Hand-over after the visit to the rehabilitation clinics

The buyer runs several clinics for people with paralysed or weak legs. They want a powered lower-limb exoskeleton that stands a patient up, walks him and sits him down. He wears it over his clothes and balances on two forearm crutches, and an assistant walks behind. Several patients share each machine every day, so refitting time matters more to them than looks.

- Patients: 1.60 to 1.90 m, up to 100 kg. Hip to knee 380 to 480 mm, knee to sole 430 to 570 mm, hip width 330 to 450 mm. These are reset between patients without tools.
- Shoes: the clinics keep lace-up shoes, 280 mm long inside.
- Movement: hips 95° forward and 15° back, knees 100°, both powered, at 150°/s. Feet must follow the floor, 10° up and 20° down, and the toes must not drag.
- Loads: 1,000 N on one foot, also at the ball. When rising from a chair, 350 N at each thigh and 415 N at each shin, fore and aft. 400 N where the assistant holds on with one hand.
- Mass: 25 kg without crutches.
- Width: through an 800 mm door at the widest setting.
- Supply: 25.55 V batteries, 75 W average in walking, 3.8 hours per charge.
- Safety: IEC 80601-2-78 applies. If power fails, a standing patient must not sink, yet the assistant must be able to let him down. Fingers and clothing stay out of the joints.
- Use: dry indoor rooms.

Volume is 60 a year. Parts for one machine should cost no more than 14,000 euros.

We are a small precision machine shop. There is no money for moulds or dies, and two fitters do all the assembly.

The designer's answer:

**What a patient puts into the frame**

The rising load of 350 N acts on the thigh cuff 199 mm above the knee: 350 × 0.199 = 70 N m at the knee. With the longest thigh it acts 291 mm below the hip, which gives 102 N m there. That sizes the drives. The foot load at the ball, 135 mm ahead of the ankle, gives 135 N m there. The shortest thigh, 380 mm, leaves 190 mm for each of two drives.

**Four drives in two short thighs**

1. *Layout.* A motor, planetary gear and bevel pinion in line along the thigh need an estimated 250 mm, so they lose. Gear, motor and brake stacked on the joint's axis measure 37 + 27.5 + 14 = 78.5 mm before any housing, and stand out where arms and crutches pass. I set the motor beside the gear and join them by a belt. The housing is 66 mm thick and reaches 183 mm from the axis.

2. *Torque.* A 60 x 10 frameless motor drives 24 and 32 tooth pulleys and a size 25 strain-wave set.
   - Ratio: 101 × 32/24 = 134.7.
   - At 68% efficiency, 0.5 N m gives 46 N m rated, and 1.4 N m gives 128 N m peak. The 70 and 102 N m of a rise lie between the two; how long the motors hold them is to be tested.
   - Speed: 4,000 rpm gives 178°/s.
   - Belt pull at peak: 1.4/0.0115 = 122 N, against 180 N.

3. *Output bearing.* The foot stands 75 mm inside the leg's plane. With the leg at its longest and set 4° inward, the load passes 75 + 16 + 1,080 × sin 4° = 166 mm from the hip's bearing, so 166 N m. A crossed-roller bearing 80 x 96 x 8 sees 2 × 166/0.088 + 1,000 = 4.8 kN, against 11.3 kN.

4. *Housing.* Two milled 7075 plates are joined by three pillars and a curved wall round the gear. One hand serves left hip and right knee, the other hand the other two. Four nearly equal drives, built from gear and motor component sets, serve the cost aim.

**Lengths that cannot slip**

5. *Thigh.* Two 7075 bars, 33.9 x 6, join the drives. Their centres are 66 mm apart. At the lock the foot's offset reaches 141 mm, so the worse bar carries 141/0.066 + 500 = 2.6 kN. Friction at 0.15 on two faces would need 8.8 kN from a hand lever. Holes every 5 mm for a 4 mm pin would leave only 1 mm of metal between them. Steel saddles with ribs therefore stand in notches. Beside the bar's slot, two ribs bear on 2 × 11.6 × 1.2 = 28 mm², so 95 MPa. Opening the lever lets springs lift them 1.5 mm, so the 1.2 mm ribs leave the notches. Peak knee torque bends each bar with 64 N m, 63 MPa at the notched slot.

6. *Shank.* A slider runs in a channel, and a ribbed clamp plate with two levers locks it. At the longest setting 50 mm of slider stays inside.

7. *Hip width.* A 7075 slide runs in a broached box beam, with 87 mm inside at the widest. The weight acts nearly across this slide: 1,000 × sin 4° = 70 N is left for a friction lever. Each beam also tilts on an M10 bolt and is locked by another 53 mm away. The worst foot position gives 233 N m, or 4.4 kN at the lock. On two faces at 0.15 that takes 14.7 kN of bolt tension. An M10 gives it, but the sleeve inside the beam then presses on 23 mm² beside the slot: up to 640 MPa, where 6061-T6 yields at about 275. A wider sleeve must be worked out, with room for it in the slide, and its grip tested. If it slips, the slot's end stops the beam.

**A foot inside the shoe**

8. *Ankle.* A third drive per leg would add mass where it swings most. The ankle turns freely on a 12 mm pin. Its spring gives an estimated 1.4 N m at 10° up, where a limp foot asks 1.2. The upward stop is an M8 screw on a 30 mm arm: 135/0.03 = 4.5 kN.

9. *Footplate.* A platform under the shoe would raise the patient and catch on the floor. A 264 mm plate lies inside instead, 6 mm thick at the heel and 2.5 mm from the ball forward. A bracket of hardened 42CrMo4, 5 mm thick, leads up beside the heel.

**Holding the patient**

10. *Cuffs.* Rolled aluminium bows carry pads, straps and ratchet buckles, and the straps are screwed to the metal. At the shin, with the cuff set fully inward, 415 N × 127 mm gives 53 N m in the 32 x 10 slide, 119 MPa beside its slot. The thigh bow sees 22 N m, about 140 MPa at its slot.

11. *Trunk.* A padded corset, shoulder straps and a seat strap hold the body. A webbing yoke leads the seat strap's load to the back.

12. *Assistant.* Two handles stand behind the hips. 400 N at mid-grip gives 28 N m, 73 MPa in the post's 16 mm spigot. The right handle carries the stop on top, a 40 mm palm button; a 12 mm one would need a finger.

**When the power goes**

13. Each motor has a spring-applied brake: 0.62 × 134.7 = 83 N m at the joint before friction helps. The stop button cuts gate drivers and brakes together. A sunk release button, live only with the machine switched off, opens the brakes and shorts the motors, so the legs should fold slowly; their speed is to be tested.

14. Two 5.7 Ah packs hold 2 × 25.55 × 5.7 = 291 Wh. A resistor takes the braking energy that they refuse. One bundle runs to each hip with slack over the width slide; a second loops through the thigh gap.

**Making 60 a year without moulds**

- Plates, links, hip arms, channels, sliders, bars: 7075, milled, with bearing seats bored in one set-up.
- Carriers, gear covers, shafts, posts: turned, then drilled or milled.
- Saddles and clamp plates: C45, milled, because their ribs wear.
- Chassis, back support, shin bows: 5052 sheet, cut and bent or rolled. Thigh bows: 7075, cut and rolled.
- Foot brackets: cut, bent and drilled soft, then hardened.
- Covers: PA12, sintered. Each shape would otherwise need its own mould. Dry rooms spare them gaskets.
- Cloth, webbing and foam: cut flat from roll or sheet.
- Bought: gear sets, motors, bearings, brakes, encoders, belts, levers, buckles, batteries, crutches.

**Assembly and service**

1. Build each motor with its brake, pulley and magnet.
2. Lay the outer plate face down; add link, bearing, gear and input shaft from one side.
3. Add stop pins, gear wall, guard ring, board, motor and belt. Wire the drive and close it with the inner plate, which lifts off again for a new belt.
4. Screw the bars to the knee drive; slide them into the hip drive.
5. Build ankle, shank and foot; fix the shank in the knee link.
6. Build chassis and beams; slide in the legs.
7. Fit boards, batteries and bundles; test stop and release; close the covers.
8. Fit cuffs, corset and straps.

**Check against the brief**

- Patient sizes: met, 370–490 (asked 380–480), 420–590 (430–570) and 320–460 mm (330–450), all by hand levers. The patient's weight must be off the leg. Hip tilt and foot tilt still take a key.
- Shoes: met in length, 264 mm plate in 280 mm. Room beside the heel is to be tested.
- Movement: met, hips 108° and 21° (asked 95° and 15°), knees 112° (100°), 178°/s (150°/s); ankles 15° up and 25° down (10° and 20°). Toe lift is to be tested.
- Foot load: missed at the ball, otherwise to be tested. The bracket sees an estimated 860 MPa locally, against 1,450; its fatigue life in walking must be worked out. The ankle's upward stop holds an estimated 120 N m, and the load at the ball asks 135. The stop and what carries it must be enlarged to hold that with a margin, still to be worked out. The hip tilt's lock is open too, until its sleeve is widened and its grip tested.
- Thigh, shin and handle loads: at most 140 MPa in the pieces worked above, where 7075-T6 yields at about 500; the full load paths are to be tested.
- Mass: missed, an estimated 28.7 kg. No cheap change saves 3.7 kg, and those named here add some: what can the clinics accept?
- Door: met. Half width is 275 + 42 for a lever + 36 for outward tilt, so about 710 of 800 mm. The crutches must be drawn in.
- 25.55 V: met. 75 W is an estimate to be tested with the stronger hip brakes, which draw more; if it holds, 291/75 = 3.9 hours with new packs. The 3.8 hours asked allow 291/3.8 = 76.6 W, which leaves 1.6 W for those brakes and nothing for ageing, so larger packs must be worked out.
- Power failure: holding is missed at the hip in a rise, otherwise to be tested; the brakes' 83 N m exceeds the 70 N m of a rise at the knee, but not the 102 N m at the hip, where the gear's friction must help. Friction is no safe hold: the hip brakes must give well over 102/134.7 = 0.76 N m, and need more room. Lowering is missed when both packs are dead, because the release needs their current. A small battery of its own must feed the release, and be checked before each rise.
- Fingers and clothing: missed behind the knee, where the gap closes to about 3 mm at full bend. Hands stay away past 90°. A flexible guard must keep fingers and cloth out at every angle; if it can't fold into 3 mm, the knee must stop nearer to 100°. Gaps at hips and ankles are still to be probed with a test finger.
- IEC 80601-2-78: to be tested. The stop button takes a palm.
- Dry rooms: met; no cover has to keep water out.
- 60 a year by two fitters: not shown. Assembly of the first machine must be timed, and so must a refit between patients.
- Cost: not costed. Prices of bought sets and milled parts must be added up against 14,000 euros before release. Repeated drives, component sets and mould-free covers serve it.
- Without a wearer the machine topples, so it needs a stand.

**Open points**

These changes aren't yet in the model that follows.
- Holding up its release: ankle stop, tilt lock's sleeve, hip brakes, release battery, larger packs, knee guard, stand.
- For the buyer to answer: mass.

design.py (build123d, millimetres) builds the pieces and their assembly, and ends with product, the parts list, where each made piece names the folder of its shop programs. Its other words: bodies: what moves as one, the first standing still; joins: how the copies of a body hold; joints: a tree, each at 0 in the pose drawn; stops: copies that meet at the end of a range; couples: gears, screws, belts and cables; springs: their two ends; order: each copy with the way it comes from, and how far; show: about six seconds of the product at work; beside: lies by the product; slings: cloth or cord fast to two bodies; carries: the load of its use; yearly: how many are made in a year; spec: the ratings, loads, sizes and flows of such a product; drives: what moves each axis; tools: tool points with their payload; balances: it walks, flies, swims or balances; harnesses: wires and cables with their ends, holds and runs, cut to length. Part 1 of 5:

FILE: design.py
"""ExoAtlet II gait-training exoskeleton: back, pelvis, two legs with driven hips and knees, and two crutches."""

import math
from contextlib import contextmanager
from functools import cache
from math import acos, asin, atan2, copysign, cos, degrees, hypot, pi, radians, sin, sqrt, tan

from build123d import *


ADD, CUT, KEEP = Mode.ADD, Mode.SUBTRACT, Mode.INTERSECT


def polar(radius, angle, about=(0, 0)):
    return (about[0] + radius * cos(radians(angle)), about[1] + radius * sin(radians(angle)))


def ring_of(radius, count, first=0):
    return [polar(radius, first + k * 360 / count) for k in range(count)]


# ---- Fit settings as (least, as set, most), and the pose. The robot faces -x; its left side is -y.
LEFT, RIGHT = -1, 1
HIP_WIDTH = (320, 360, 460)
THIGH = (370, 420, 490)
SHANK = (420, 440, 590)  # knee to sole
TILT = (-3, 3, 4)  # adduction is positive
EVERSION = (0, 3, 5)
CUFF_DEPTH = (0, 25, 50)
SHIN_DEPTH = (0, 25, 40)
SHIN_INSET = (0, 5, 30)
BACK_HEIGHT = (0, 10, 60)
HIP_RANGE, KNEE_RANGE, ANKLE_RANGE = (-21, 108), (-2, 112), (-25, 15)
LEAN = 2
HIP_POSE, KNEE_POSE = {LEFT: 24, RIGHT: -5}, {LEFT: 21, RIGHT: 0}
ANKLE_POSE = {side: KNEE_POSE[side] - HIP_POSE[side] + LEAN for side in (LEFT, RIGHT)}
SEATED = 55  # hip and knee angle that lifts a leg clear of the floor for its settings

# ---- Screws: those in metal that have no lock of their own are set with medium threadlocker
PITCH = {3: 0.5, 4: 0.7, 5: 0.8, 6: 1, 8: 1.25, 10: 1.5, 16: 1.5}
CLEAR = {3: 3.4, 4: 4.5, 5: 5.5, 6: 6.6, 8: 9, 10: 11}
SUNK = 2.24  # ISO 10642 head, in diameters
DRILL_POINT, JIG_DRILL_POINT = 140, 118
TAPPING_PILOT = 2.3
CUTTER_R = 3.2  # inside corners of milled pieces
LEAD_IN = 0.4
SQUEEZE = 0.04  # of a closed cam lever, and of a plug in its hole
FOAM, FOAM_GAP = (60, 10, 2), 1.4  # strips that press on batteries and tablet, and their room

# ---- Drive: z is the joint's axis and points away from the wearer, y runs toward mid-thigh, x forward (hand A)
END_R, DRIVE_LEN, DRIVE_REAR, FACE = 71, 183, -51, 33
CREASE, FACET, SEAM = -18, 6.5, 52
WALL = 2
FLANGE_X = 58  # edge of the front cover
RIM_R, RIM_OUT, RIM_IN = 67.5, 21.5, -14
FLOOR, WEB, RIB, BOSS, INNER = 25, 28.5, 22, 13.5, -26.5  # levels inside the plates
INNER_FLOOR, INNER_RIB = -30.5, -23
BAR_X, BAR_W, BAR_T, BAR_START, BAR_END, CHANNEL_START, CHANNEL_DEPTH = 35, 34, 6, 85, 364, 5, 3
BAR_SCREWS = [(BAR_X + dx, y) for dx in (-9, 9) for y in (95, 123)]
TICK = (1, 0.3)  # width and depth of the scale's marks
THIGH_STUD, CUFF_STUD = (BAR_X, 140), (8.5, 142)
# the length locks: ribs of steel shoes stand in notches, and springs lift them out when the cam is open
LENGTH_STEP, NOTCH, LOCK_RIB, LOCK_LIFT, CAM_OPEN = 5, (2.5, 1.4), (2.4, 1.2), 1.5, 90  # notch and rib as (width, depth)
SADDLE, SADDLE_LIP, SADDLE_RIBS, BAR_NOTCH = (37.6, 30, 3.5), 2.6, (-10, 10), 23
SPIGOT_D, SPIGOT_L, SPIGOT_SEAT = 10, 8.9, 6.5
THIGH_SPRING = (9, 0.6, 2, 7.5, BAR_T + SPIGOT_SEAT - SPIGOT_L)  # outside, wire, coils, free and fitted length
PILLARS = [(64.5, 58), (62, 175.5), (-36, 67)]
PILLAR_D, PILLAR_BORE, PILOT_D, PILOT_L = 10, 5.2, 8, 2  # their pilots line up the two plates
# a wall inside the guard ring joins the plates round the gear, on the arc that the link never sweeps
GEAR_WALL_R, GEAR_WALL_T, GEAR_WALL_POST, GEAR_WALL_ANGLES, GEAR_WALL_WINDOW = 63, 5, 8, (-4, 22, 66, 124), 13
GEAR_WALL_SCREWS, GEAR_WALL_PEGS = ([polar(GEAR_WALL_R, a) for a in angles] for angles in (GEAR_WALL_ANGLES, (9, 55)))
GEAR_WALL_SCREW_L, PEG_D, PEG_L, PEG_SEAT = 55, 3, 1.5, (3.2, 2)
COVER_SCREWS = [(64.5, 44), (64.5, 120)]
FACET_SCREW = (-30, 164)
REAR_TABS = [(-42, 100), (-42, 150)]
GREASE_PORT = (0, 27)
PLUG_SCREWS = [(0, 0), (11, 43.5), (-12, -22), (-14, -49)]  # they close push-off holes and the grease vent
# strain-wave cup set, size 25, and its crossed-roller bearing
RATIO, SPLINE_OD, SPLINE_W, CUP_D, CUP_SEAT, CUP_BOSS, CUP_BOSS_T, CUP_BORE = 100, 85, 10, 63, 23, 40, 5.3, 20
SPLINE_Z, WAVE_END, WAVE_BORE = 1.2, -14, 11
SPLINE_SCREWS, CUP_SCREWS = ring_of(37.5, 12), ring_of(15, 8, 22.5)
CUP_WASHER_T, CUP_SHIM_T = 2.5, 0.15  # eight M4 on a friction shim hold 375 N m
ROLLER_ID, ROLLER_OD, ROLLER_W, ROLLER_Z = 80, 96, 8, 12.2
HUB_ID, RETAINER_T, RETAINER_SCREWS = 66, 3, ring_of(36.5, 8, 22.5)
RING_R, RING_Z, NECK_Z, CARRIER_SCREWS = 57, (11, 22.5), (-10, 20), ring_of(52.5, 8, 22.5)
CARRIER_FLANGE, CARRIER_ID = 5, 65
RING_GAP, RING_NIP = 0.2, 0.03  # hub and spigot end short of the bearing's rings; the outer one's shim is chosen for this nip
COVER_BEARING, COVER_BEARING_Z, GEAR_COVER_T = (30, 37, 4), -13.4, 1.5  # bearing 6706-2RS as (bore, outside, width)
STOP_R, STOP_ANGLES, STOP_PAD_D, LUG_R = 63.2, (43, 257), 8, 66.5  # angles from +y toward the rear
STOP_PIN, STOP_BOSS = (6, 50), 11
STOP_PINS = [polar(STOP_R, 90 + a) for a in STOP_ANGLES]
STOP_GAP = degrees(asin(STOP_PAD_D / 2 / STOP_R)) + 0.5
GUARD_R, GUARD_Z, GUARD_SCREWS = 70, (-13.5, 21), [(-12, -62.5), (12, -62.5)]
GUARD_BORE, GUARD_SEAT = 66.7, 0  # its hoop runs unbroken under the link's neck
GUARD_GUIDES, GUIDE_D, GUIDE_TOP, GUIDE_PLAY = (96, 150, 204), 7, -10.5, 0.4  # bosses of the inner plate back it between the stop pins
READER_SCREWS, READER_Z = [polar(63, 80), polar(63, 100)], 13
# belt and motor
BELT_PITCH, BELT_TEETH, BELT_W, BELT_Z, MOTOR_TEETH, INPUT_TEETH = 3, 100, 9, -20, 24, 32
MOTOR_SPAN, MOTOR_ANGLE = 107.93, 96
MOTOR = polar(MOTOR_SPAN, MOTOR_ANGLE)
PULLEY_Z = (-25.5, -14.5)
BELT_GUARD_END, BELT_GUARD_NOSE, BELT_GUARD_SCREWS = 62, 10, [(14.5, 72), (13, 86)]
MOTOR_R, MOTOR_FRONT, EAR_Z, EARS, BELT_TAKE_UP = 33, -14, 5.5, [polar(39, a) for a in (-47, 90, 227)], 1
STATOR_OD, STATOR_ID, STATOR_Z, STACK, ROTOR_BORE = 60, 43, -5.5, 10, 33
STATOR_SEAT, CAP_Z = STATOR_OD + 0.05, 10.5
BALL_ID, BALL_OD, BALL_W = 8, 16, 5  # bearing 688
BALL_SEAT, FREE_SEAT, BONDED_SEAT, JOURNAL_R = BALL_OD - 0.01, BALL_OD + 0.015, BALL_OD + 0.025, BALL_ID / 2 + 0.002  # M7, G7, F7, k5
WAVE_WASHER = (12.5, 15.7, 0.5)  # behind the motor shaft's sliding outer ring
MOTOR_BEARINGS, PILOT_BEARING = (-13, 7), 17.5
BRAKE_D, BRAKE_L, BRAKE_SCREWS = 48, 14, ring_of(20.5, 3, 60)
KEY_W, KEY_L, KEY_Z = 4, 20, -12
MOTOR_RATED, MOTOR_PEAK, MOTOR_RPM, MOTOR_AMPS, EFFICIENCY = 0.5, 1.4, 4000, 11, 0.68
SENSOR, SENSOR_POSTS = (18, 42), [(0, -17.5), (0, 17.5)]  # the encoder stands on the motor and moves with it
SENSOR_Z, MAGNET_SEAT, FLAT_AT = -28, (4.1, 2), BALL_ID / 2 - 0.6
# motor board
PCB_T = 1.6
MOTOR_PCB, MOTOR_PCB_AT, MOTOR_PCB_Z = (42, 98), (47, 119), 19
MOTOR_PCB_HOLES = [(x, y) for x in (-16.5, 16.5) for y in (-44.5, 44.5)]
# the leg bundle's way into the hip drive
BUNDLE_D, CLIP_REACH, HIP_CLIP = 6, 10.5, (4, 69)
HOOD_H, HOOD_SCREWS = 10.5, [(-11, 81), (-11, 158)]
CABLE_SLOT = (-6, 4, 137, 161)
# the thigh harness is tied in each drive, leaves through a grommet and loops in the bays of the two end caps
TIE_MOUNT, TIE_MOUNT_H, GROMMET_AT = (58, 150), 4.5, (173.5, -17)
BAY_WALL, BAY_REAR, BAYS = 1.5, -47.3, [(-8, 157.5, -24.8, 18), (20, 157.5, -8, 18), (36, 166, -24.8, 4)]  # front, floor, from and to z
END_CAP_SCREWS = [(-11, 176), (9, 176)]

# ---- Shank: origin on the knee's axis, y up, x forward (right leg), z outward
BLOCK_W, BLOCK_Y, BLOCK_Z = 90, (-116, -75), (-22, 20)
KNURLED = [(-16, -101), (16, -101)]
SOCKET_SCREWS, SOCKET_GAP = [(x, y) for x in (-36.5, 36.5) for y in (-108, -83)], 0.5  # its cap clamps the shank in the knee link
GIB_SCREWS = [(-110, 10.5), (-94, 10.5)]  # (y, z); they take up the socket's play
SHANK_W, SHANK_TOP, SHANK_END, SHANK_Z, SHANK_STEP = 56, -85, -296, (-10, 14), -215
SLIDER_W, SLIDER_Z, SLIDER_LEN = 44, (-2, 7), 254
SLIDER_ROOM = 0.5  # at the shortest setting its tip stands in a pocket of the knee link
CLAMP, CLAMP_RIBS, SLIDER_NOTCH = (18, 35, 6), (-15, -5, 5, 15), 14
SHANK_STUDS = (-264, -285)
CLAMP_Y = sum(SHANK_STUDS) / 2
BRIDGE_TOP, BRIDGE_Z, BRIDGE_SCREWS = -234, (-14, SLIDER_Z[0] - 0.1), [(y, -8) for y in (-243, -263, -283)]
LOCK_SPRING_SEAT = 2
SHANK_SPRING = (5, 0.5, 8, 17, SLIDER_Z[1] - SLIDER_Z[0] + LOCK_SPRING_SEAT)
LINING_T = 1  # under the shin slide: with it the cam holds 1.5 kN
SHIN_Y, SHIN_KNOB_X, SHIN_BAR_H, SHIN_BAR_T, SHIN_BAR_R = -134, 18.5, 32, 10, 10
SHIN_CUFF_Y, SHIN_CUFF_H, SHIN_CUFF_W, SHIN_REAR, SHIN_SIDE = -173, 110, 110, -60, -27
PAD_T, WEBBING_T, BOW_T, CUFF_CORNER = 5, 1.5, 5, 50
THIGH_CUFF_Y, THIGH_CUFF_H, THIGH_CUFF_FLAT, GUIDE_T = 186, 140, 70, 8.5
# ankle: origin on its axis
ANKLE_HEIGHT, EVERSION_Y, EVERSION_LOCK_Y, EVERSION_STOP = 90, -42, -23, (14.5, -25)  # the stop screw swings clear of the fork's rim
CHEEK_Z, TONGUE_Z, TONGUE_FRONT = (-23, -17), (-15.9, -3.1), 30
TONGUE_MID = sum(TONGUE_Z) / 2
CHEEK_SCREWS, BULGE_SCREWS, CHEEK_DOWELS = [(21, 26), (-13, 26)], [(-55.5, 28), (-55.5, -16)], [(21.5, 8), (-57, 8)]
DOWEL_D, DOWEL_DEPTH, DOWEL_SLOT = 5, 11, (5.04, 1)  # the cheek takes the rear dowel in a slot of this width and travel
ANKLE_PIN, ANKLE_PIN_SEAT = (12, 28), 11.96
# the ankle spring stands on a ball in the tongue's lug: 2.0 N m at neutral and 1.4 at 10 degrees, where a limp foot in its shoe asks 1.2
SPRING_TOP, LUG_TOP, LUG_TIP, LUG_BALL_X, LUG_BALL_D, LUG_BALL_SEAT, SWING_ANKLE = (-42, 48.5), -4.5, -50, -43, 12, (10, 2), 10
SPRING_OD, SPRING_WIRE, SPRING_COILS, SPRING_FREE = 13, 1.4, 13.5, 72
DORSAL_ANGLE, DORSAL_ARM, DORSAL_TIP, DORSAL_THREAD = 165, 30, 32.5, 11  # the stop screw's line, and its tip along that line
BRACKET_T, BRACKET_Z, PLATE_T, FOOT_MID, SHOE_MID, SOLE_T, LINER_T = 5, -27, 6, -75, -71, 16, 2
FOOT_CENTRE, FOOT_BALL = 55, 135  # ahead of the ankle
STEEL_BEND, RELIEF_R = 2 * BRACKET_T, 9  # inner radius of the bracket's bends, and the relief under its tab
FOOT_SCREWS, FOOT_FLANGE, FLANGE_END = [(-24, -50), (18, -50), (60, -50), (-10, -78), (22, -78), (54, -78)], (-38, 72), -86  # (x, z)
TOE_T, RAMP = 2.5, (FOOT_FLANGE[1] + 4, FOOT_BALL)  # from the ball forward, plate and liner are no thicker than the shoe's own insole
ANKLE_PAD_T, ANKLE_PAD_LAP = 4, 5  # it stands over the bracket's edges
FOOT_OUTLINE = [(-66, 0), (-52, 27), (-20, 33), (30, 34), (90, 42), (135, 44), (175, 30), (198, -8), (180, -36), (135, -46), (85, -36), (30, -28), (-20, -31), (-52, -26)]

# ---- Hip arm: origin on the hip's axis, its neck along -y
ARM_RISE = 33
BARREL = (-35, -181)
BARREL_R, BARREL_Z, CAP_R = 52, (-76, 34), 38
ARM_Z, SPLIT_Z, LID_R, SKIRT_GAP = (-44, 26), 5, 58, 1.5  # the lid's skirt clears the inner thigh bar
LID_STOP, LID_PLAY = (-45, -22), 0.3  # the lid ends blunt at a stop between these angles round the barrel
ARM_END_R, HANDLE_SEAT, HANDLE_LEAN, HANDLE_LEN, HANDLE_D, HANDLE_BORE = 32, 45, 4, 140, 22, 8
GRIP_SPAN = (16, 122)
HEAD_R, HEAD_DIP, HEAD_Z, HEAD_ENDS, HEAD_SCREW = 15, 35, 36, (-20, 32), (-13.3, 9)
PALM_D, PALM_TOP, PALM_WALL, PALM_DEPTH = 40, 62, 3, 24  # the stop button on the right handle, its head's top and wall, and its depth behind
ARM_SEAM = (-120, 1, 0.6)  # place, width and depth of the groove round the neck
SHELL_SCREWS = [(20, -86), (-20, -86), (8, -152)]
ARM_CLIP, ARM_CLIP_Z = (-2, -86), -33
ARM_POST = (-16, 37)  # (rearward, up) from the beam's axis
SLIDE_BOLTS = [(x, y) for x in (-8, 8) for y in (-12.5, 12.5)]

# ---- Pelvis and back: origin between the hips, x rearward, z up
BEAM_X, BEAM_Z = polar(hypot(*BARREL), ARM_RISE - degrees(atan2(-BARREL[0], -BARREL[1])))
LEG_OFFSET = 45  # from the hip's inner face to the leg's middle plane
LEG_Y = HIP_WIDTH[1] / 2 + LEG_OFFSET
BEAM_W, BEAM_H, BEAM_WALL, BEAM_Y = 40, 50, 5, (8, 193)
BEAM_BORE = (31, 41)  # broached
PIVOT_Y, LOCK_Y, SLIDE_LEN, SLIDE_STUD, SLIDE_SEAT = 27, 80, 165, 100, -4
WIDTH_LEVER = 10  # it points rearward, away from the wearer, and so much outward
FORK_W, FORK_H, FORK_T, PIVOT_HOLE = 200, 60, (10, 5), 10.2
FORK_SCREWS = [(y, z) for y in (-89, 89) for z in (112, 160, 242)]  # beside the chassis' flanges
BACK_CLIP = (42, 160)
CHASSIS_T, CHASSIS_W, CHASSIS_Z, CHASSIS_EDGE = 3, 214, (50, 432), 178
CHASSIS_X = BEAM_X - BEAM_W / 2 - FORK_T[0] - CHASSIS_T
SHELL_T, SHELL_SEAM, SHELL_EDGE = 2.5, 285, 165
BACK_PROFILE = [(22, 212), (50, 232), (105, 236), (SHELL_SEAM, 209), (435, 196)]  # (z, rear face)
BACK_SCREWS, BACK_SCREW_X = (152, 270, 300, 420), 171.5
SWITCH_AT, PORTS = (163, 180), [(190, 168 + 20 * k) for k in range(6)]
SUPPORT_Z, SUPPORT_STUDS, SUPPORT_X, SUPPORT_PLAY = (300, 455), (400, 365), 152, 0.4
BATTERY, BATTERY_AT = (72, 140, 40), (62.5, 342)
TRAY_SCREWS = [(-12, -80), (-22, 80), (22, 80), (12, -80)]
POWER_PCB, POWER_PCB_Z, MAIN_PCB, MAIN_PCB_Z, STANDOFF = (124, 56), 226, (46, 110), 335, 8
POWER_PCB_HOLES = [(x, y) for x in (-57.5, 57.5) for y in (-23.5, 23.5)] + [(0, -23.5)]
SOCKET_PEGS = [(side * BACK_CLIP[0] + x, -23.25) for side in (LEFT, RIGHT) for x in (-5.35, 5.35)]  # Micro-Fit 2x6
MAIN_PCB_HOLES = [(x, y) for x in (-18.5, 18.5) for y in (-50.5, 50.5)]
SOUNDER_Z, LAMP_Z = 318, 350
RELEASE_Z, RELEASE_WELL = 165, (23, 12)  # across and deep: only a fingertip reaches the button
RESISTOR, RESISTOR_Z, RESISTOR_FOOT, RESISTOR_TAG = (16, 50, 16), 134, 2.4, 10
RESISTOR_HOLES = [(side * 10.7, side * 19.85) for side in (-1, 1)]  # 50 W aluminium-housed type
TABLET, TABLET_AT, TABLET_TILT, HOLDER_SCREWS = (210, 122, 8), (218, 380), 17, [(160, -40), (160, 40)]
CORSET_Z, CORSET_HALF, CORSET_R, CORSET_T = (10, 215), 155, 110, 5
CORSET_SCREWS = [(y, z) for y in (-39, 39) for z in (108, 130, 152)]
YOKE_Z, CORSET_PLATE_T, LUMBAR_T = (95, 165), 4, 12
BELT_ZS, WAIST_W, BELLY_Z = (38, 146), 45, (-18, 182)

# ---- Crutch: origin under its tip, z along the tube, the grip along x
GRIP_Z, SLEEVE_Z, CLIP_Z, COLLAR_Z, FERRULE_Z, GRIP_LEN = 940, 862, 655, 398, 102, 118
CRUTCH_GRIP = {LEFT: (-180, -505), RIGHT: (-135, 330)}
CRUTCH_TIP = {LEFT: (-275, -710), RIGHT: (-380, 495)}
CRUTCH_TURN = {LEFT: 190, RIGHT: 190}


# ======== Sketches


def poly(*points):
    face = Face(Wire.make_polygon([(x, y, 0) for x, y in points]))
    return Sketch([face if face.normal_at().Z > 0 else Face(Wire.make_polygon([(x, y, 0) for x, y in points[::-1]]))])


def contour(*points):
    """A closed outline. A point given as (x, y, "arc") is the middle of an arc between its neighbours."""
    edges, points = [], [*points, points[0]]
    for k, (a, b) in enumerate(zip(points, points[1:])):
        if len(b) == 3:
            edges.append(Edge.make_three_point_arc(a, b[:2], points[k + 2]))
        elif len(a) == 2:
            edges.append(Edge.make_line(a, b))
    face = Face(Wire(edges))
    return Sketch([face]) if face.normal_at().Z > 0 else contour(*points[:0:-1])


def disc(radius, at=(0, 0)):
    return Sketch([Face(Wire.make_circle(radius, Plane.XY.shift_origin((*at, 0))))])


def discs(radius, spots):
    return Sketch() + [disc(radius, at) for at in spots]


def annulus(inner, outer, at=(0, 0)):
    return disc(outer, at) - disc(inner, at)


def rounded(sketch, radius, where=lambda corner: True):
    face = sketch.faces()[0]
    return Sketch([face.fillet_2d(radius, [v for v in face.vertices() if where(v)])])


def rect(x0, x1, y0, y1, radius=0):
    plain = poly((x0, y0), (x1, y0), (x1, y1), (x0, y1))
    return rounded(plain, radius) if radius else plain


def centred(width, height, radius=0, at=(0, 0)):
    return rect(at[0] - width / 2, at[0] + width / 2, at[1] - height / 2, at[1] + height / 2, radius)


def slot(a, b, width):
    way, r = degrees(atan2(b[1] - a[1], b[0] - a[0])), width / 2
    return contour(polar(r, way - 90, a), polar(r, way - 90, b), (*polar(r, way, b), "arc"), polar(r, way + 90, b), polar(r, way + 90, a), (*polar(r, way + 180, a), "arc"))


def travel_slot(a, b, stud, play=0.4):
    """A slot whose ends stop a stud of that diameter at a and at b."""
    way = degrees(atan2(b[1] - a[1], b[0] - a[0]))
    return slot(polar(play / 2, way, a), polar(-play / 2, way, b), stud + play)


def sector(inner, outer, start, end):
    mid = (start + end) / 2
    back = [polar(inner, end), (*polar(inner, mid), "arc"), polar(inner, start)] if inner else [(0, 0)]
    return contour(polar(outer, start), (*polar(outer, mid), "arc"), polar(outer, end), *back)


def hexagon(across):
    return poly(*ring_of(across / sqrt(3), 6))


def grown(sketch, by):
    faces = []
    for face in sketch.faces():
        new = Sketch([Face(face.outer_wire().offset_2d(by))])
        faces.append(new - [Face(w.offset_2d(-by)) for w in face.inner_wires()] if face.inner_wires() else new)
    return Sketch() + faces


def milled(sketch, radius=CUTTER_R):
    """The outline as a cutter leaves it: its inside corners and narrow gaps are filled to that radius."""
    return grown(grown(sketch, radius), -radius)


# ======== Features of the part that is being built


def layer(sketch, z0, z1, mode=ADD, on=Plane.XY):
    extrude(on.offset(z0) * sketch, amount=z1 - z0, dir=on.z_dir, mode=mode)


def turned(profile, mode=ADD):
    """A (radius, z) profile revolved about z."""
    revolve(Plane.XZ * contour(*profile), axis=Axis.Z, mode=mode)


def above(z, points, on=Plane.XY):
    return [on.location * Pos(x, y, z) for x, y in points]


def below(z, points, on=Plane.XY):
    return [spot * Rot(180, 0, 0) for spot in above(z, points, on)]


def bored(spots, profile):
    """Holes with that (radius, depth) profile. A spot's z points out of the material."""
    tool = Solid.revolve(Face(Wire.make_polygon([(0, 0, 0), *((r, 0, -depth) for r, depth in profile)])), 360, Axis.Z)
    with Locations(*spots):
        add(tool, mode=CUT)


def drilled(spots, d, depth, point=False, angle=DRILL_POINT):
    bored(spots, [(d / 2, 0), (d / 2, depth), (0, depth + point * d / 2 / tan(radians(angle / 2)))])


def tap_drill(d):
    return round(d - PITCH[d] + 0.001, 1)


def tapped(spots, d, depth):
    """Blind threads, drilled 1.6 pitches deeper."""
    core, floor = tap_drill(d) / 2, depth + 1.6 * PITCH[d]
    bored(spots, [(d / 2, 0), (d / 2, depth), (core, depth), (core, floor), (0, floor + core / tan(radians(DRILL_POINT / 2)))])


def countersunk(spots, d, depth):
    head, shank = SUNK * d / 2, CLEAR[d] / 2
    bored(spots, [(head, 0), (shank, head - shank), (shank, depth), (0, depth)])


def other_hand(piece, plane=Plane.YZ):
    with BuildPart() as part:
        add(piece)
        mirror(about=plane, mode=Mode.REPLACE)
    return part.part


def plain(sketch, z0, z1):
    with BuildPart() as part:
        layer(sketch, z0, z1)
    return part.part


def spun(profile):
    with BuildPart() as part:
        turned(profile)
    return part.part


# ======== Sheet: a pattern is (blank, thickness, bends), a bend (point on its line, heading across it, angle, inner radius)


def k_factor(radius, thick):
    return 0.38 if radius <= thick else 0.43 if radius <= 3 * thick else 0.5


def allowance(angle, radius, thick):
    return radians(abs(angle)) * (radius + k_factor(radius, thick) * thick)


def chain(path, thick, start=0, way=1):
    """Bends along x, for a path of flat lengths and (angle, inner radius); also where the path ends."""
    bends, x = [], start
    for item in path:
        step = allowance(*item, thick) if isinstance(item, tuple) else item
        if isinstance(item, tuple):
            bends.append(((x + way * step / 2, 0), 90 - 90 * way, *item))
        x += way * step
    return bends, x


def both_ways(path, thick):
    (one, end), (other, _) = chain(path, thick), chain(path, thick, way=-1)
    return one + other, end


def fold(blank, thick, bends, place=Location()):
    """Adds the blank, bent up (+z) by positive angles. Bends are listed from the flat base outward; a tab's bend ends with its reach along its line."""
    done, rest, up = [], blank, Vector(0, 0, 1)
    for point, heading, angle, radius, *reach in bends[::-1]:
        line = (-reach[0], reach[0]) if reach else (-3000, 3000)
        zone, across = allowance(angle, radius, thick), Vector(*polar(1, heading))
        frame = Pos(*point) * Rot(0, 0, heading)
        start, along = Vector(*point) - across * zone / 2, across.cross(up)
        hinge = Axis(start + up * (thick + radius if angle > 0 else -radius), along * copysign(1, angle))
        swung = lambda shape, share: shape.translate(across * -zone * share).rotate(hinge, abs(angle) * share)
        done += [(f.center(), Solid.extrude(f, up * thick)) for f in (rest & frame * rect(zone / 2, 3000, *line)).faces()]
        done = [(at, swung(solid, 1) if (at - start).dot(across) > 0 and abs((at - start).dot(along)) < line[1] else solid) for at, solid in done]
        for face in (rest & frame * rect(-zone / 2, zone / 2, *line)).faces():
            near, far = (sorted((Vector(v) for v in face.vertices() if abs((Vector(v) - start).dot(across) - s) < 1e-4), key=along.dot) for s in (0, zone))
            rims = []
            for share in (k / 8 for k in range(9)):
                a, b = (near[k] + (far[k] - near[k]) * share for k in (0, -1))
                rims.append(swung(Wire.make_polygon([a, b, b + up * thick, a + up * thick]), share))
            skew = max(abs((far[k] - near[k]).dot(along)) for k in (0, -1)) > 1e-3
            done.append((face.center(), Solid.make_loft(rims) if skew else Solid.revolve(Face(rims[0]), abs(angle), hinge)))
        rest = rest - frame * rect(-zone / 2, 3000, *line)
    extrude(place * rest, amount=thick, dir=place.z_axis.direction)
    add([place * solid for _, solid in done])


def folded(pattern, place=Location()):
    with BuildPart() as part:
        fold(*pattern, place)
    return part.part


# ======== Standard parts

SOCKET = {3: 2.5, 4: 3, 5: 4, 6: 5, 8: 6, 10: 8}


@cache
def make_cap_screw(d, length):
    with BuildPart() as screw:
        head = {3: 5.5, 4: 7, 5: 8.5, 6: 10, 8: 13, 10: 16}[d] / 2
        turned([(0, -length), (d / 2, -length), (d / 2, 0), (head, 0), (head, d), (0, d)])
        layer(hexagon(SOCKET[d]), 0.45 * d, d, CUT)
    return screw.part


@cache
def make_button_screw(d, length):
    with BuildPart() as screw:
        head = {3: 5.7, 4: 7.6, 5: 9.5, 6: 10.5, 8: 14}[d] / 2
        turned([(0, -length), (d / 2, -length), (d / 2, 0), (head, 0), (0.92 * head, 0.22 * d), (0.5 * head, 0.55 * d), (0, 0.55 * d)])
        layer(hexagon(0.62 * d), 0.22 * d, d, CUT)
    return screw.part


@cache
def make_sunk_screw(d, length):
    with BuildPart() as screw:
        turned([(0, -length), (d / 2, -length), (d / 2, (1 - SUNK) * d / 2), (SUNK * d / 2, 0), (0, 0)])
        layer(hexagon(0.62 * d), -0.44 * d, 0, CUT)
    return screw.part


@cache
def make_set_screw(d, length):
    with BuildPart() as screw:
        turned([(0, -length), (d / 3, -length), (d / 2, d / 6 - length), (d / 2, 0), (0, 0)])
        layer(hexagon(d / 2), -0.4 * length, 0, CUT)
    return screw.part


@cache
def make_tapping_screw():
    with BuildPart() as screw:
        turned([(0, -9.5), (0.3, -9.5), (1.45, -7.2), (1.45, 0), (2.75, 0), (2.75, 1.4), (1.8, 2.4), (0, 2.4)])
        layer(centred(3, 0.7) + centred(0.7, 3), 1.1, 3, CUT)
    return screw.part


T_NUT, T_NUT_H, T_SLOT = 10, 4, 6  # DIN 508 M5, and its DIN 650 slot


@cache
def make_slot_nut():
    with BuildPart() as nut:
        layer(centred(T_NUT, T_NUT), 0, T_NUT_H)
        chamfer(nut.faces().sort_by(Axis.Z)[-1].edges(), 1)
        layer(centred(T_NUT, T_SLOT - 0.3, 0.3), -T_NUT_H, 0)
        drilled(above(T_NUT_H, [(0, 0)]), 5, 2 * T_NUT_H)
    return nut.part


@cache
def make_clinch_nut():
    return spun([(2.5, -0.9), (3.2, -0.9), (3.2, 0), (4.35, 0), (4.35, 2), (2.5, 2)])


@cache
def make_foam_strip():
    return plain(centred(*FOAM[:2]), 0, FOAM[2])


@cache
def make_washer(bore, outside, thick):
    return plain(annulus(bore / 2, outside / 2), 0, thick)


@cache
def make_pin(d, length):
    return spun([(0, 0), (d / 2 - LEAD_IN, 0), (d / 2, LEAD_IN), (d / 2, length - LEAD_IN), (d / 2 - LEAD_IN, length), (0, length)])


@cache
def make_spring(outside, wire, coils, free, fitted):
    return plain(annulus(outside / 2 - wire, outside / 2), 0, fitted)


@cache
def make_ball(d):
    with BuildPart() as ball:
        Sphere(d / 2)
    return ball.part


@cache
def make_cover_inner_ring():
    bore, _, wide = COVER_BEARING
    with BuildPart() as ring:
        layer(annulus(bore / 2, 16.2), 0, wide)
        layer(annulus(15.8, 16.2), wide / 2 - 0.85, wide / 2 + 0.85, CUT)  # the race
    return ring.part


@cache
def make_cover_outer_ring():
    _, outside, wide = COVER_BEARING
    with BuildPart() as ring:
        layer(annulus(16.4, outside / 2), 0, wide)
        layer(annulus(15.9, 16.4), wide / 2 - 0.8, wide / 2 + 0.8)  # the row of balls
    return ring.part


@cache
def make_insert():
    return plain(annulus(1.5, 2), -4, 0)


@cache
def make_standoff(d, length, across, stud):
    with BuildPart() as post:
        layer(hexagon(across), 0, length)
        layer(disc(d / 2), -stud, 0)
        layer(disc(d / 2), length - min(2.4 * d, length - 2), length, CUT)
    return post.part


@cache
def make_ball_inner_ring():
    with BuildPart() as ring:
        layer(annulus(BALL_ID / 2, 5.3), 0, BALL_W)
        layer(annulus(4.8, 5.3), BALL_W / 2 - 0.85, BALL_W / 2 + 0.85, CUT)  # the race
    return ring.part


@cache
def make_ball_outer_ring():
    with BuildPart() as ring:
        layer(annulus(5.5, BALL_OD / 2), 0, BALL_W)
        layer(annulus(4.9, 5.5), BALL_W / 2 - 0.8, BALL_W / 2 + 0.8)  # the row of balls
    return ring.part


@cache
def make_cable_clip():
    """The bundle runs along y; the screw stands at +x."""
    r = BUNDLE_D / 2
    with BuildPart() as clip:
        layer(disc(r + 1.2, (0, r + 1.2)) + rect(0, CLIP_REACH + 5, 0, 2.4) - disc(r, (0, r + 1.2)), -5, 5, on=Plane.XZ)
        drilled(above(2.4, [(CLIP_REACH, 0)]), 4.4, 2.4)
    return clip.part


@cache
def make_tie_mount():
    """The bundle runs along y on its saddle."""
    with BuildPart() as mount:
        layer(centred(12.5, 12.5, 1.5), 0, 1.2)
        layer(centred(4, 8), 1.2, TIE_MOUNT_H)
        layer(centred(6, 4), 1.2, TIE_MOUNT_H - 1.3, CUT)
    return mount.part


CAM_PIN = 0.48  # of the eye
CAM_WASHER = (5.3, 15, 1.2)


def cam_size(d):
    """Radius and width of a cam lever's eye, and the height of its pin."""
    return (9, 20, 12) if d == 6 else (7, 15, 10)


@cache
def make_cam_stud(d, length, stroke=0):
    """A cam with a stroke draws its stud through a steel seat; the others have their thrust washer on the stud."""
    r, wide, high = cam_size(d)
    washer = [] if stroke else [(d / 2, 0), (r + 2, 0), (r + 2, 2), (r + 1, high - r), (d / 2, high - r)]
    with BuildPart() as stud:
        turned([(0, -length), (d / 2, -length), *washer, (d / 2, high), (0, high)])
        layer(disc(CAM_PIN * r, (0, high)), -wide / 2, wide / 2, on=Plane.XZ)
    return stud.part


@cache
def make_cam_lever(d, reach, stroke=0):
    """A quarter turn lets go by the stroke. The ends of its slot stop it on the stud."""
    r, wide, high = cam_size(d)
    top = high + r
    with BuildPart() as lever:
        blade = contour((0, top - 5), (0.3 * reach, high + 1, "arc"), (0.55 * reach, high - 3), (0.8 * reach, high - 5, "arc"), (reach, high - 3),
                        (reach, high), (0.8 * reach, high - 1, "arc"), (0.55 * reach, high + 2), (0.3 * reach, top - 1, "arc"), (0, top - 0.5))
        layer(disc(r, (0, high - stroke)) + blade - disc(CAM_PIN * r, (0, high)), -wide, wide, on=Plane.XZ)
        layer(rounded(poly((-r, -wide / 2), (r, -wide / 2), (reach, -0.65 * wide), (reach, 0.65 * wide), (r, wide / 2), (-r, wide / 2)), 0.5 * wide, lambda v: v.X > 2 * r), -1, top + 1, KEEP)
        layer(rect(-r, d / 2, -d / 2 - 0.2, d / 2 + 0.2), -1, high + d / 2, CUT)
    return lever.part


@cache
def make_knurled_screw(d, length, head, high, neck=0):
    with BuildPart() as screw:
        turned([(0, -length), (d / 2, -length), (d / 2, 0), *([(d, 0), (d, neck)] if neck else []), (head / 2, neck), (head / 2, neck + high - 1), (head / 2 - 1, neck + high), (0, neck + high)])
        layer(discs(0.7, ring_of(head / 2 + 0.1, 16)), neck, neck + high, CUT)
    return screw.part


@cache
def make_panel_fitting(d, depth):
    r = d / 2
    return spun([(0, -depth), (r, -depth), (r, 0), (r + 1.2, 0), (r + 0.5, 1.6), (r - 1.5, 1.6), (r - 1.5, 1), (r - 2, 1), (r - 2, 2), (0, 2)])


@cache
def make_snap_in_button():
    """Two sprung wings catch behind a wall 8 thick."""
    with BuildPart() as button:
        add(make_panel_fitting(11.8, 18))
        for side in (1, -1):
            layer(poly((side * 5.2, -8.1), (side * 6.5, -8.1), (side * 5.2, -13)), -1.5, 1.5, on=Plane.XZ)
            layer(centred(1, 12, at=(side * 4.3, 0)), -17, -0.5, CUT)
            layer(centred(3, 12, at=(side * 5.3, 0)), -6, -0.5, CUT)
    return button.part


@cache
def make_palm_button():
    with BuildPart() as button:
        add(make_panel_fitting(16, PALM_DEPTH))
        turned([(0, 1), (5, 1), (5, 6), (PALM_D / 2, 6), (PALM_D / 2, 12), (PALM_D / 2 - 3, 15), (0, 15)])
    return button.part


@cache
def make_panel_nut():
    return plain(hexagon(19) - disc(8), 0, 3)


@cache
def make_hole_plug():
    behind = RIB - FACE - 0.2
    with BuildPart() as plug:
        turned([(0, behind - 2.5), (2.2, behind - 2.5), (3.2, behind), (2.55, behind), (2.55, 0), (7.5, 0), (7, 2), (0, 2)])
        layer(centred(1.8, 8) + [centred(8, 2, at=(0, y)) for y in (-3, 3)], behind - 3, -2, CUT)
    return plug.part


# ======== Catalogue units

STRAIN_WAVE_CUP_OD = 85  # circular spline outer diameter, h7
STRAIN_WAVE_CUP_W = 10  # circular spline width
STRAIN_WAVE_CUP_PCD = 75  # its bolt circle
STRAIN_WAVE_CUP_N = 12  # its screws, class 12.9; some makers drill 16 from size 17 up
STRAIN_WAVE_CUP_HOLE = 4.5  # its screw holes
STRAIN_WAVE_CUP_L = 37  # length over all
STRAIN_WAVE_CUP_PD = 63.5  # pitch diameter of the teeth
STRAIN_WAVE_CUP_BOSS = 40  # output boss diameter
STRAIN_WAVE_CUP_BORE = 20  # output boss bore, H7
STRAIN_WAVE_CUP_BPCD = 30  # output bolt circle
STRAIN_WAVE_CUP_BN = 8  # output screws
STRAIN_WAVE_CUP_BHOLE = 4.5  # output screw holes
STRAIN_WAVE_CUP_P = 5.2  # how far the input hub stands above the circular spline
STRAIN_WAVE_CUP_HUB = 25.1  # input hub diameter
STRAIN_WAVE_CUP_SHAFT = 11  # motor shaft bore, H7
STRAIN_WAVE_CUP_KEY = 4  # keyway width; 0: held by set screws alone
STRAIN_WAVE_CUP_KH = 1.8  # keyway depth in the hub
STRAIN_WAVE_CUP_SET = 4  # set screws in the hub, two at 90 degrees


def make_strain_wave_cup_circular_spline():
    with BuildPart() as ring:
        Cylinder(STRAIN_WAVE_CUP_OD / 2, STRAIN_WAVE_CUP_W, align=(Align.CENTER, Align.CENTER, Align.MIN))
        chamfer(ring.edges().filter_by(GeomType.CIRCLE), 0.01 * STRAIN_WAVE_CUP_OD)
        Hole(0.501 * STRAIN_WAVE_CUP_PD)  # the fine teeth (0.2 to 1 mm high) are drawn as smooth faces
        with PolarLocations(STRAIN_WAVE_CUP_PCD / 2, STRAIN_WAVE_CUP_N):
            Hole(STRAIN_WAVE_CUP_HOLE / 2)
    return ring.part


def make_strain_wave_cup_flexspline():
    r, t = 0.4965 * STRAIN_WAVE_CUP_PD, 0.012 * STRAIN_WAVE_CUP_PD  # outside radius and wall of the cup
    low, b = STRAIN_WAVE_CUP_P + STRAIN_WAVE_CUP_W - STRAIN_WAVE_CUP_L, STRAIN_WAVE_CUP_BOSS / 2
    with BuildPart() as cup:
        with BuildSketch(Plane.XZ):
            with BuildLine():
                Polyline((0, low), (b, low), (b, low + t / 2), (r - 4 * t, low + t / 2), (r - t / 2, low + 4 * t), (r - t / 2, -t), (r, 0), (r, STRAIN_WAVE_CUP_W),
                         (r - 1.5 * t, STRAIN_WAVE_CUP_W), (r - 1.5 * t, -t), (r - 1.5 * t, low + 4.5 * t), (r - 4.5 * t, low + 1.5 * t), (b, low + 1.5 * t), (b, low + 7 * t), (0, low + 7 * t), close=True)
            make_face()
        revolve(axis=Axis.Z)
        Hole(STRAIN_WAVE_CUP_BORE / 2)
        with PolarLocations(STRAIN_WAVE_CUP_BPCD / 2, STRAIN_WAVE_CUP_BN):
            Hole(STRAIN_WAVE_CUP_BHOLE / 2)
    return cup.part


def make_strain_wave_cup_wave_generator():
    ball, mid = 0.07 * STRAIN_WAVE_CUP_PD, 0.41 * STRAIN_WAVE_CUP_PD  # balls of the thin bearing and their circle; its ellipse (a few tenths) isn't drawn
    up = (Align.CENTER, Align.CENTER, Align.MAX)
    with BuildPart() as plug:
        with Locations((0, 0, STRAIN_WAVE_CUP_W - 0.3)):
            Cylinder(0.475 * STRAIN_WAVE_CUP_PD, STRAIN_WAVE_CUP_W - 0.3, align=up)
        with BuildSketch(Plane.XY.offset(STRAIN_WAVE_CUP_W)):  # gap between the races, where the balls show
            Circle(mid + 0.4 * ball)
            Circle(mid - 0.4 * ball, mode=Mode.SUBTRACT)
        extrude(amount=-STRAIN_WAVE_CUP_W / 2, mode=Mode.SUBTRACT)
        with Locations((0, 0, STRAIN_WAVE_CUP_W / 2)):
            with PolarLocations(mid, 23):
                Sphere(ball / 2)
        with Locations((0, 0, STRAIN_WAVE_CUP_W + STRAIN_WAVE_CUP_P)):
            Cylinder(STRAIN_WAVE_CUP_HUB / 2, STRAIN_WAVE_CUP_W + STRAIN_WAVE_CUP_P, align=up)
            Hole(STRAIN_WAVE_CUP_SHAFT / 2)
            if STRAIN_WAVE_CUP_KEY:
                with Locations((0, STRAIN_WAVE_CUP_SHAFT / 4 + STRAIN_WAVE_CUP_KH / 2, 0)):
                    Box(STRAIN_WAVE_CUP_KEY, STRAIN_WAVE_CUP_SHAFT / 2 + STRAIN_WAVE_CUP_KH, 3 * (STRAIN_WAVE_CUP_W + STRAIN_WAVE_CUP_P), mode=Mode.SUBTRACT)
        with Locations(Location((0, -STRAIN_WAVE_CUP_HUB / 4, STRAIN_WAVE_CUP_W + STRAIN_WAVE_CUP_P / 2), (90, 0, 0)), Location((STRAIN_WAVE_CUP_HUB / 4, 0, STRAIN_WAVE_CUP_W + STRAIN_WAVE_CUP_P / 2), (0, 90, 0))):
            Cylinder(STRAIN_WAVE_CUP_SET / 2, STRAIN_WAVE_CUP_HUB / 2, mode=Mode.SUBTRACT)
    return plug.part


PARALLEL_KEY_B = 4  # width
PARALLEL_KEY_H = 4  # height
PARALLEL_KEY_L = 20  # length over the round ends
PARALLEL_KEY_CHAMFER = 0.2  # chamfer of the long edges


def make_parallel_key_key():
    with BuildPart() as key:
        with BuildSketch():
            SlotOverall(PARALLEL_KEY_L, PARALLEL_KEY_B)
        extrude(amount=PARALLEL_KEY_H)
        chamfer(key.faces().sort_by(Axis.Z)[0].edges() + key.faces().sort_by(Axis.Z)[-1].edges(), PARALLEL_KEY_CHAMFER)
    return key.part


FLANGED_BUSH_COMPOSITE_BORE = 12  # shaft diameter
FLANGED_BUSH_COMPOSITE_OD = 14  # housing bore
FLANGED_BUSH_COMPOSITE_L = 7  # length in all, flange included
FLANGED_BUSH_COMPOSITE_FLANGE = 20  # flange diameter
FLANGED_BUSH_COMPOSITE_WALL = 1.0  # wall and flange thickness
FLANGED_BUSH_COMPOSITE_CH = 0.6  # length of the 20 degree lead-in outside


def make_flanged_bush_composite_bush():
    lead = FLANGED_BUSH_COMPOSITE_CH * math.tan(math.radians(20))
    with BuildPart() as bush:
        with Locations((0, 0, FLANGED_BUSH_COMPOSITE_WALL - FLANGED_BUSH_COMPOSITE_L)):
            Cylinder(FLANGED_BUSH_COMPOSITE_OD / 2, FLANGED_BUSH_COMPOSITE_L, align=(Align.CENTER, Align.CENTER, Align.MIN))
        chamfer(bush.edges().filter_by(GeomType.CIRCLE).sort_by(Axis.Z)[0], FLANGED_BUSH_COMPOSITE_CH, lead, reference=bush.faces().filter_by(GeomType.CYLINDER)[0])
        Cylinder(FLANGED_BUSH_COMPOSITE_FLANGE / 2, FLANGED_BUSH_COMPOSITE_WALL, align=(Align.CENTER, Align.CENTER, Align.MIN))
        Cylinder(FLANGED_BUSH_COMPOSITE_BORE / 2, 3 * FLANGED_BUSH_COMPOSITE_L, mode=Mode.SUBTRACT)
        fillet(bush.edges().filter_by(GeomType.CIRCLE).group_by(Axis.Z)[-1].sort_by(SortBy.RADIUS)[0], 0.9 * FLANGED_BUSH_COMPOSITE_WALL)  # the bend
        with Locations((0, -FLANGED_BUSH_COMPOSITE_FLANGE / 2, 0)):
            Box(0.1 + 0.008 * FLANGED_BUSH_COMPOSITE_OD, FLANGED_BUSH_COMPOSITE_FLANGE, 3 * FLANGED_BUSH_COMPOSITE_L, mode=Mode.SUBTRACT)  # the joint
    return bush.part


RUBBER_GROMMET_HOLE = 10  # hole in the panel
RUBBER_GROMMET_T = 1.5  # panel thickness
RUBBER_GROMMET_BORE = 7  # bore, for the cable
RUBBER_GROMMET_OD = 14  # flange diameter
RUBBER_GROMMET_F = 2  # flange thickness, each side
RUBBER_GROMMET_H = 5.5  # height over all
RUBBER_GROMMET_SKIN = 0  # skin that closes the bore at the outer face, 0 if open


def make_rubber_grommet_grommet():
    with BuildPart() as grommet:
        with Locations((0, 0, RUBBER_GROMMET_F / 2), (0, 0, -RUBBER_GROMMET_T - RUBBER_GROMMET_F / 2)):
            Cylinder(RUBBER_GROMMET_OD / 2, RUBBER_GROMMET_F)
        fillet(grommet.edges(), 0.4 * RUBBER_GROMMET_F)
        with Locations((0, 0, -RUBBER_GROMMET_T / 2)):
            Cylinder(RUBBER_GROMMET_HOLE / 2, RUBBER_GROMMET_T)  # the groove that the panel sits in
        with Locations((0, 0, RUBBER_GROMMET_F - RUBBER_GROMMET_SKIN)):
            Cylinder(RUBBER_GROMMET_BORE / 2, RUBBER_GROMMET_H - RUBBER_GROMMET_SKIN, align=(Align.CENTER, Align.CENTER, Align.MAX), mode=Mode.SUBTRACT)
        rims = grommet.edges().filter_by(GeomType.CIRCLE).filter_by(lambda e: abs(e.radius - RUBBER_GROMMET_BORE / 2) < 0.01).sort_by(Axis.Z)
        fillet(rims[:1] if RUBBER_GROMMET_SKIN else rims, 0.2 * RUBBER_GROMMET_F)
    return grommet.part


# ======== Drive: hand A serves the left hip and the right knee, hand B the other two


def on_motor(points):
    return [(MOTOR[0] + x, MOTOR[1] + y) for x, y in points]


MOTOR_PCB_SCREWS = [(MOTOR_PCB_AT[0] + x, MOTOR_PCB_AT[1] + y) for x, y in MOTOR_PCB_HOLES]

def bar_channel():
    return rect(BAR_X - BAR_W / 2, BAR_X + BAR_W / 2, CHANNEL_START, DRIVE_LEN + 10, CUTTER_R)


def facet_z(x):
    return FACE - (CREASE - x) * tan(radians(FACET))


FACET_PLACE = Pos(*FACET_SCREW, facet_z(FACET_SCREW[0])) * Rot(0, -FACET, 0)
GUIDE_SPOTS = [polar(GUARD_BORE - GUIDE_PLAY - GUIDE_D / 2, 90 + a) for a in GUARD_GUIDES]


def gear_wall_outline(end=GEAR_WALL_ANGLES[-2]):
    """All four posts, and the wall from the first of them to that angle."""
    return sector(GEAR_WALL_R - GEAR_WALL_T / 2, GEAR_WALL_R + GEAR_WALL_T / 2, GEAR_WALL_ANGLES[0], end) + discs(GEAR_WALL_POST / 2, GEAR_WALL_SCREWS)


def gear_wall_heads(hand=1):
    """On the inner plate's face, or on the floor of its channel."""
    return [below(CHANNEL_DEPTH * (abs(x - BAR_X) < BAR_W / 2) - FACE, [(hand * x, y)])[0] for x, y in GEAR_WALL_SCREWS]


def rim(guides=(), beside=()):
    """Round the drive's end, with the bosses of the stop pins, the feet of the guard ring's guides, and what stands close beside it."""
    bosses = [slot(pin, polar(END_R, 90 + a), STOP_BOSS) for pin, a in zip(STOP_PINS, STOP_ANGLES)]
    bosses += [slot(at, polar(END_R, 90 + a), GUIDE_D + 1) for at, a in zip(GUIDE_SPOTS, guides)]
    return milled((sector(RIM_R, END_R, 90 + STOP_ANGLES[0], 362) + [*bosses, *beside]) & disc(END_R))


@cache
def make_outer_plate_a():
    outline = disc(END_R) + rect(CREASE, END_R, 0, DRIVE_LEN)
    ledge = rect(-47, CREASE + 10, SEAM - 6, 88, 5.5) - disc(BRAKE_D / 2 + 1.5, MOTOR)
    ears, clear = on_motor(EARS), disc(GUARD_R + 0.6)
    with BuildPart() as plate:
        layer(outline, WEB, FACE)
        rib = rect(BAR_X - 14, BAR_X + 14, 58, 147, 5) + [slot(at, (BAR_X, at[1]), wide) for at, wide in ((ears[0], 11), (CUFF_STUD, 10))]
        backing = rect(BAR_X - BAR_W / 2 - 4, END_R, 0, DRIVE_LEN) - rect(BAR_X + BAR_W / 2 + 4, 2 * END_R, 78, 160)
        layer(milled(disc(END_R) + ledge + slot((0, 0), ears[0], 11) + rib + backing), FLOOR, WEB)
        layer(milled(gear_wall_outline(), GEAR_WALL_POST), BOSS, FLOOR)
        layer(milled(rib + gear_wall_outline()), RIB, WEB)  # leads the side moment from the bearing to the bar
        layer(rim(beside=[gear_wall_outline()]), RIM_OUT, FLOOR)
        layer(discs(3.5, MOTOR_PCB_SCREWS[:3]) + milled(slot(MOTOR_PCB_SCREWS[3], PILLARS[1], 7) + disc(5.5, PILLARS[1])), MOTOR_PCB_Z, WEB)
        layer(discs(5.5, [*PILLARS[:2], *ears[:2]]) + (ledge - clear - rect(-60, 0, 0, 60)), BOSS, WEB)
        layer(annulus(HUB_ID / 2, ROLLER_ID / 2 + 2.5), ROLLER_Z + ROLLER_W, FLOOR)
        layer(annulus(HUB_ID / 2, ROLLER_ID / 2 - 0.005), ROLLER_Z + RING_GAP, FLOOR)  # 80 g6 for the crossed-roller bearing
        layer(disc(CUP_BOSS / 2), CUP_SEAT + CUP_SHIM_T, FLOOR)
        layer(disc(CUP_BORE / 2 - 0.01), PILOT_BEARING, FLOOR)
        layer(disc(BONDED_SEAT / 2), PILOT_BEARING, PILOT_BEARING + BALL_W, CUT)
        layer(disc(6.5), PILOT_BEARING, FLOOR, CUT)
        # the outside: steps under the rear cover, facet, channel and two shallow pockets
        layer(rect(-80, CREASE, SEAM, 100, CUTTER_R), 28, FACE, CUT)
        layer(rect(-80, -41.5, 61, 100, CUTTER_R), RIB, FACE, CUT)
        layer(poly((CREASE, FACE), (-80, facet_z(-80)), (-80, FACE)), -100, 100, CUT, Plane.XZ)
        layer(bar_channel(), FACE - CHANNEL_DEPTH, FACE, CUT)
        layer(rounded(sector(24, 60, -72, -12), 5), FACE - 1.5, FACE, CUT)
        layer(annulus(4, 9), FACE - 1, FACE, CUT)  # marks the axis for the fitter
        tapped(below(CUP_SEAT + CUP_SHIM_T, CUP_SCREWS), 4, 7.15)
        tapped(below(ROLLER_Z + RING_GAP, RETAINER_SCREWS), 3, 6)
        drilled(below(BOSS, PILLARS), PILOT_D, PILOT_L + 0.2)
        tapped(below(BOSS + PILOT_L + 0.2, PILLARS[:2]), 5, 12.6)
        drilled(below(BOSS, PILLARS[2:]), 5, 20)
        for at, head in zip(GEAR_WALL_SCREWS, gear_wall_heads()):
            tapped(below(BOSS, [at]), 4, head.position.Z + GEAR_WALL_SCREW_L + 1.2 - BOSS)
        drilled(below(BOSS, GEAR_WALL_PEGS), *PEG_SEAT, point=True)
        tapped(below(BOSS, ears[:2]), 4, 9.5)
        drilled(below(BOSS, ears[2:]), 4, 20)
        tapped(below(MOTOR_PCB_Z, MOTOR_PCB_SCREWS), 3, 5.5)
        tapped(below(FLOOR, READER_SCREWS), 3, 5)
        drilled(below(RIM_OUT, STOP_PINS), STOP_PIN[0], 6.2, point=True)
        drilled(above(FACE, [THIGH_STUD]), 6.2, FACE)
        drilled(above(FACE - CHANNEL_DEPTH, [THIGH_STUD]), SPIGOT_D, SPIGOT_SEAT)
        countersunk(above(FACE, END_CAP_SCREWS), 3, FACE - WEB)
        drilled(above(FACE, [CUFF_STUD]), 5.3, FACE)
        drilled(above(FACE, COVER_SCREWS + PLUG_SCREWS), 3, FACE - FLOOR)
        drilled(above(FACE, [GREASE_PORT]), 5, 10)
        drilled(above(FACE, BAR_SCREWS), 4, 15)
    return plate.part


@cache
def make_outer_plate_b():
    return other_hand(make_outer_plate_a())


@cache
def make_inner_plate_a():
    with BuildPart() as plate:
        layer(milled(disc(END_R) + rect(DRIVE_REAR + WALL, END_R, 0, DRIVE_LEN)), -FACE, INNER)
        layer(rim(GUARD_GUIDES), INNER, RIM_IN)
        layer(discs(GUIDE_D / 2, GUIDE_SPOTS), RIM_IN, GUIDE_TOP)
        layer(milled(rect(BAR_X - 15, BAR_X + 15, 88, 130, CUTTER_R) + slot(THIGH_STUD, (BAR_X, 120), 18)), INNER, INNER_RIB)
        layer(disc(9, THIGH_STUD) + disc(4.4, CUFF_STUD), INNER, -RIB)
        pockets = [rounded(sector(16, 56, a, a + 62), 5) for a in (146, 214, 282)]
        pockets += [rect(-30, 14, 38, 60, 5), rect(-36, 14, 122, 134, 5), rect(-36, -19, 78, 126, 5), rect(-36, -19, 130, 178, 5), rect(56, 68, 66, 114, 5), rect(56, 68, 126, 142, 5)]
        layer(Sketch() + pockets, INNER_FLOOR, INNER, CUT)
        layer(centred(SENSOR[0] + 2, SENSOR[1] + 2 * BELT_TAKE_UP + 1, 4, MOTOR), SENSOR_Z - PCB_T - 2, INNER, CUT)
        drilled(above(INNER, GEAR_WALL_PEGS), *PEG_SEAT, point=True)
        drilled(above(INNER, PILLARS), PILOT_D, PILOT_L + 0.2)
        layer(rect(*CABLE_SLOT, 4), -FACE, INNER, CUT)
        layer(bar_channel(), -FACE, CHANNEL_DEPTH - FACE, CUT)
        countersunk(below(-FACE, PILLARS), 5, 10)
        countersunk(gear_wall_heads(), 4, FACE + INNER)
        countersunk(below(-FACE, REAR_TABS), 3, 10)
        drilled(above(RIM_IN, STOP_PINS), STOP_PIN[0] + 0.1, 9, point=True)
        drilled(below(-FACE, [THIGH_STUD]), 6.2, FACE)
        drilled(below(CHANNEL_DEPTH - FACE, [THIGH_STUD]), SPIGOT_D, SPIGOT_SEAT)
        drilled(below(-FACE, [CUFF_STUD]), 5.3, FACE)
        drilled(below(-FACE, [*COVER_SCREWS, *HOOD_SCREWS, *BELT_GUARD_SCREWS]), 3, 10)
        drilled(below(-FACE, [(HIP_CLIP[0] - CLIP_REACH, HIP_CLIP[1]), *BAR_SCREWS]), 4, 10)
    return plate.part


@cache
def make_inner_plate_b():
    return other_hand(make_inner_plate_a())


@cache
def make_front_cover():
    """Alike on both faces, so it serves both hands."""
    with BuildPart() as cover:
        section = rounded(rect(FLANGE_X, END_R + WALL + 0.2, -FACE - WALL, FACE + WALL), 2, lambda v: v.X > END_R)
        layer(section - rect(0, END_R + 0.2, -FACE, FACE), -DRIVE_LEN, 0, on=Plane.XZ)
        drilled(above(FACE + WALL, COVER_SCREWS), CLEAR[3], 2 * (FACE + WALL))
    return cover.part


@cache
def make_rear_cover_a():
    def section(inset, radius):
        x = DRIVE_REAR + inset
        return rounded(poly((x, -FACE), (CREASE - 0.3, -FACE), (CREASE - 0.3, facet_z(CREASE - 0.3) - inset), (x, facet_z(x) - inset)), radius, lambda v: v.X < -40 and v.Y > 0)

    with BuildPart() as cover:
        layer(section(0, 10) - section(WALL - 0.2, 8.2), -DRIVE_LEN, -SEAM - 0.3, on=Plane.XZ)
        layer(poly((CREASE, SEAM), (CREASE, SEAM + 3), (CREASE - 3, SEAM)), 0, FACE, CUT)
        layer(disc(END_R + 0.4) + rect(-47.4, 0, 0, 61.5), RIM_OUT - 0.5, 28.3, CUT)
        for x, y in REAR_TABS:
            layer(rect(DRIVE_REAR + 1, x, y - 5, y + 5) + disc(5, (x, y)), INNER, INNER + 7)
        drilled(below(INNER, REAR_TABS), 4, 5.5)
        drilled([FACET_PLACE], CLEAR[3], WALL)
    return cover.part


@cache
def make_rear_cover_b():
    return other_hand(make_rear_cover_a())


@cache
def make_end_cap_a():
    """Closes the housing at mid-thigh. Its bay takes the harness's loop when the thigh is set short."""
    def bays(wall, mode):
        for front, floor, low, high in BAYS:
            layer(rect(BAY_REAR - wall, front + wall, floor - wall, DRIVE_LEN), low - wall, high + wall, mode)

    rear, low, ledge = BAY_REAR - BAY_WALL, INNER + 0.2, BAR_X - BAR_W / 2 - 4.3
    section = poly((rear, low), (END_R, low), (END_R, FLOOR - 0.2), (ledge, FLOOR - 0.2), (ledge, WEB), (CREASE - 0.5, WEB), (CREASE - 0.5, FACE - WALL), (rear, facet_z(rear) - WALL))
    with BuildPart() as cap:
        layer(rounded(section, 8.2, lambda v: v.X < -40 and v.Y > 0), -DRIVE_LEN, WALL - DRIVE_LEN, on=Plane.XZ)
        bays(BAY_WALL, ADD)
        layer(Sketch() + [disc(4, (x, y)) + rect(x - 4, x + 4, y, DRIVE_LEN) for x, y in END_CAP_SCREWS], BAYS[0][3], WEB)
        layer(disc(4), -14, 0.2 - WALL, on=Plane(FACET_PLACE))
        drilled([FACET_PLACE], 4, 8)
        bays(0, CUT)
        drilled(above(WEB, END_CAP_SCREWS), 4, 6.5)
        drilled(below(BAYS[-1][0], [GROMMET_AT], Plane.YZ), 10, BAY_WALL)
    return cap.part


@cache
def make_end_cap_b():
    return other_hand(make_end_cap_a())


PILLAR = [(PILOT_D / 2 - 0.005, INNER - PILOT_L), (PILOT_D / 2 - 0.005, INNER), (PILLAR_D / 2, INNER), (PILLAR_D / 2, BOSS), (PILOT_D / 2 - 0.005, BOSS), (PILOT_D / 2 - 0.005, BOSS + PILOT_L)]


@cache
def make_pillar():
    with BuildPart() as pillar:
        shaft_body(PILLAR)
        layer(disc(PILLAR_BORE / 2), PILLAR[0][1], PILLAR[-1][1], CUT)
    return pillar.part
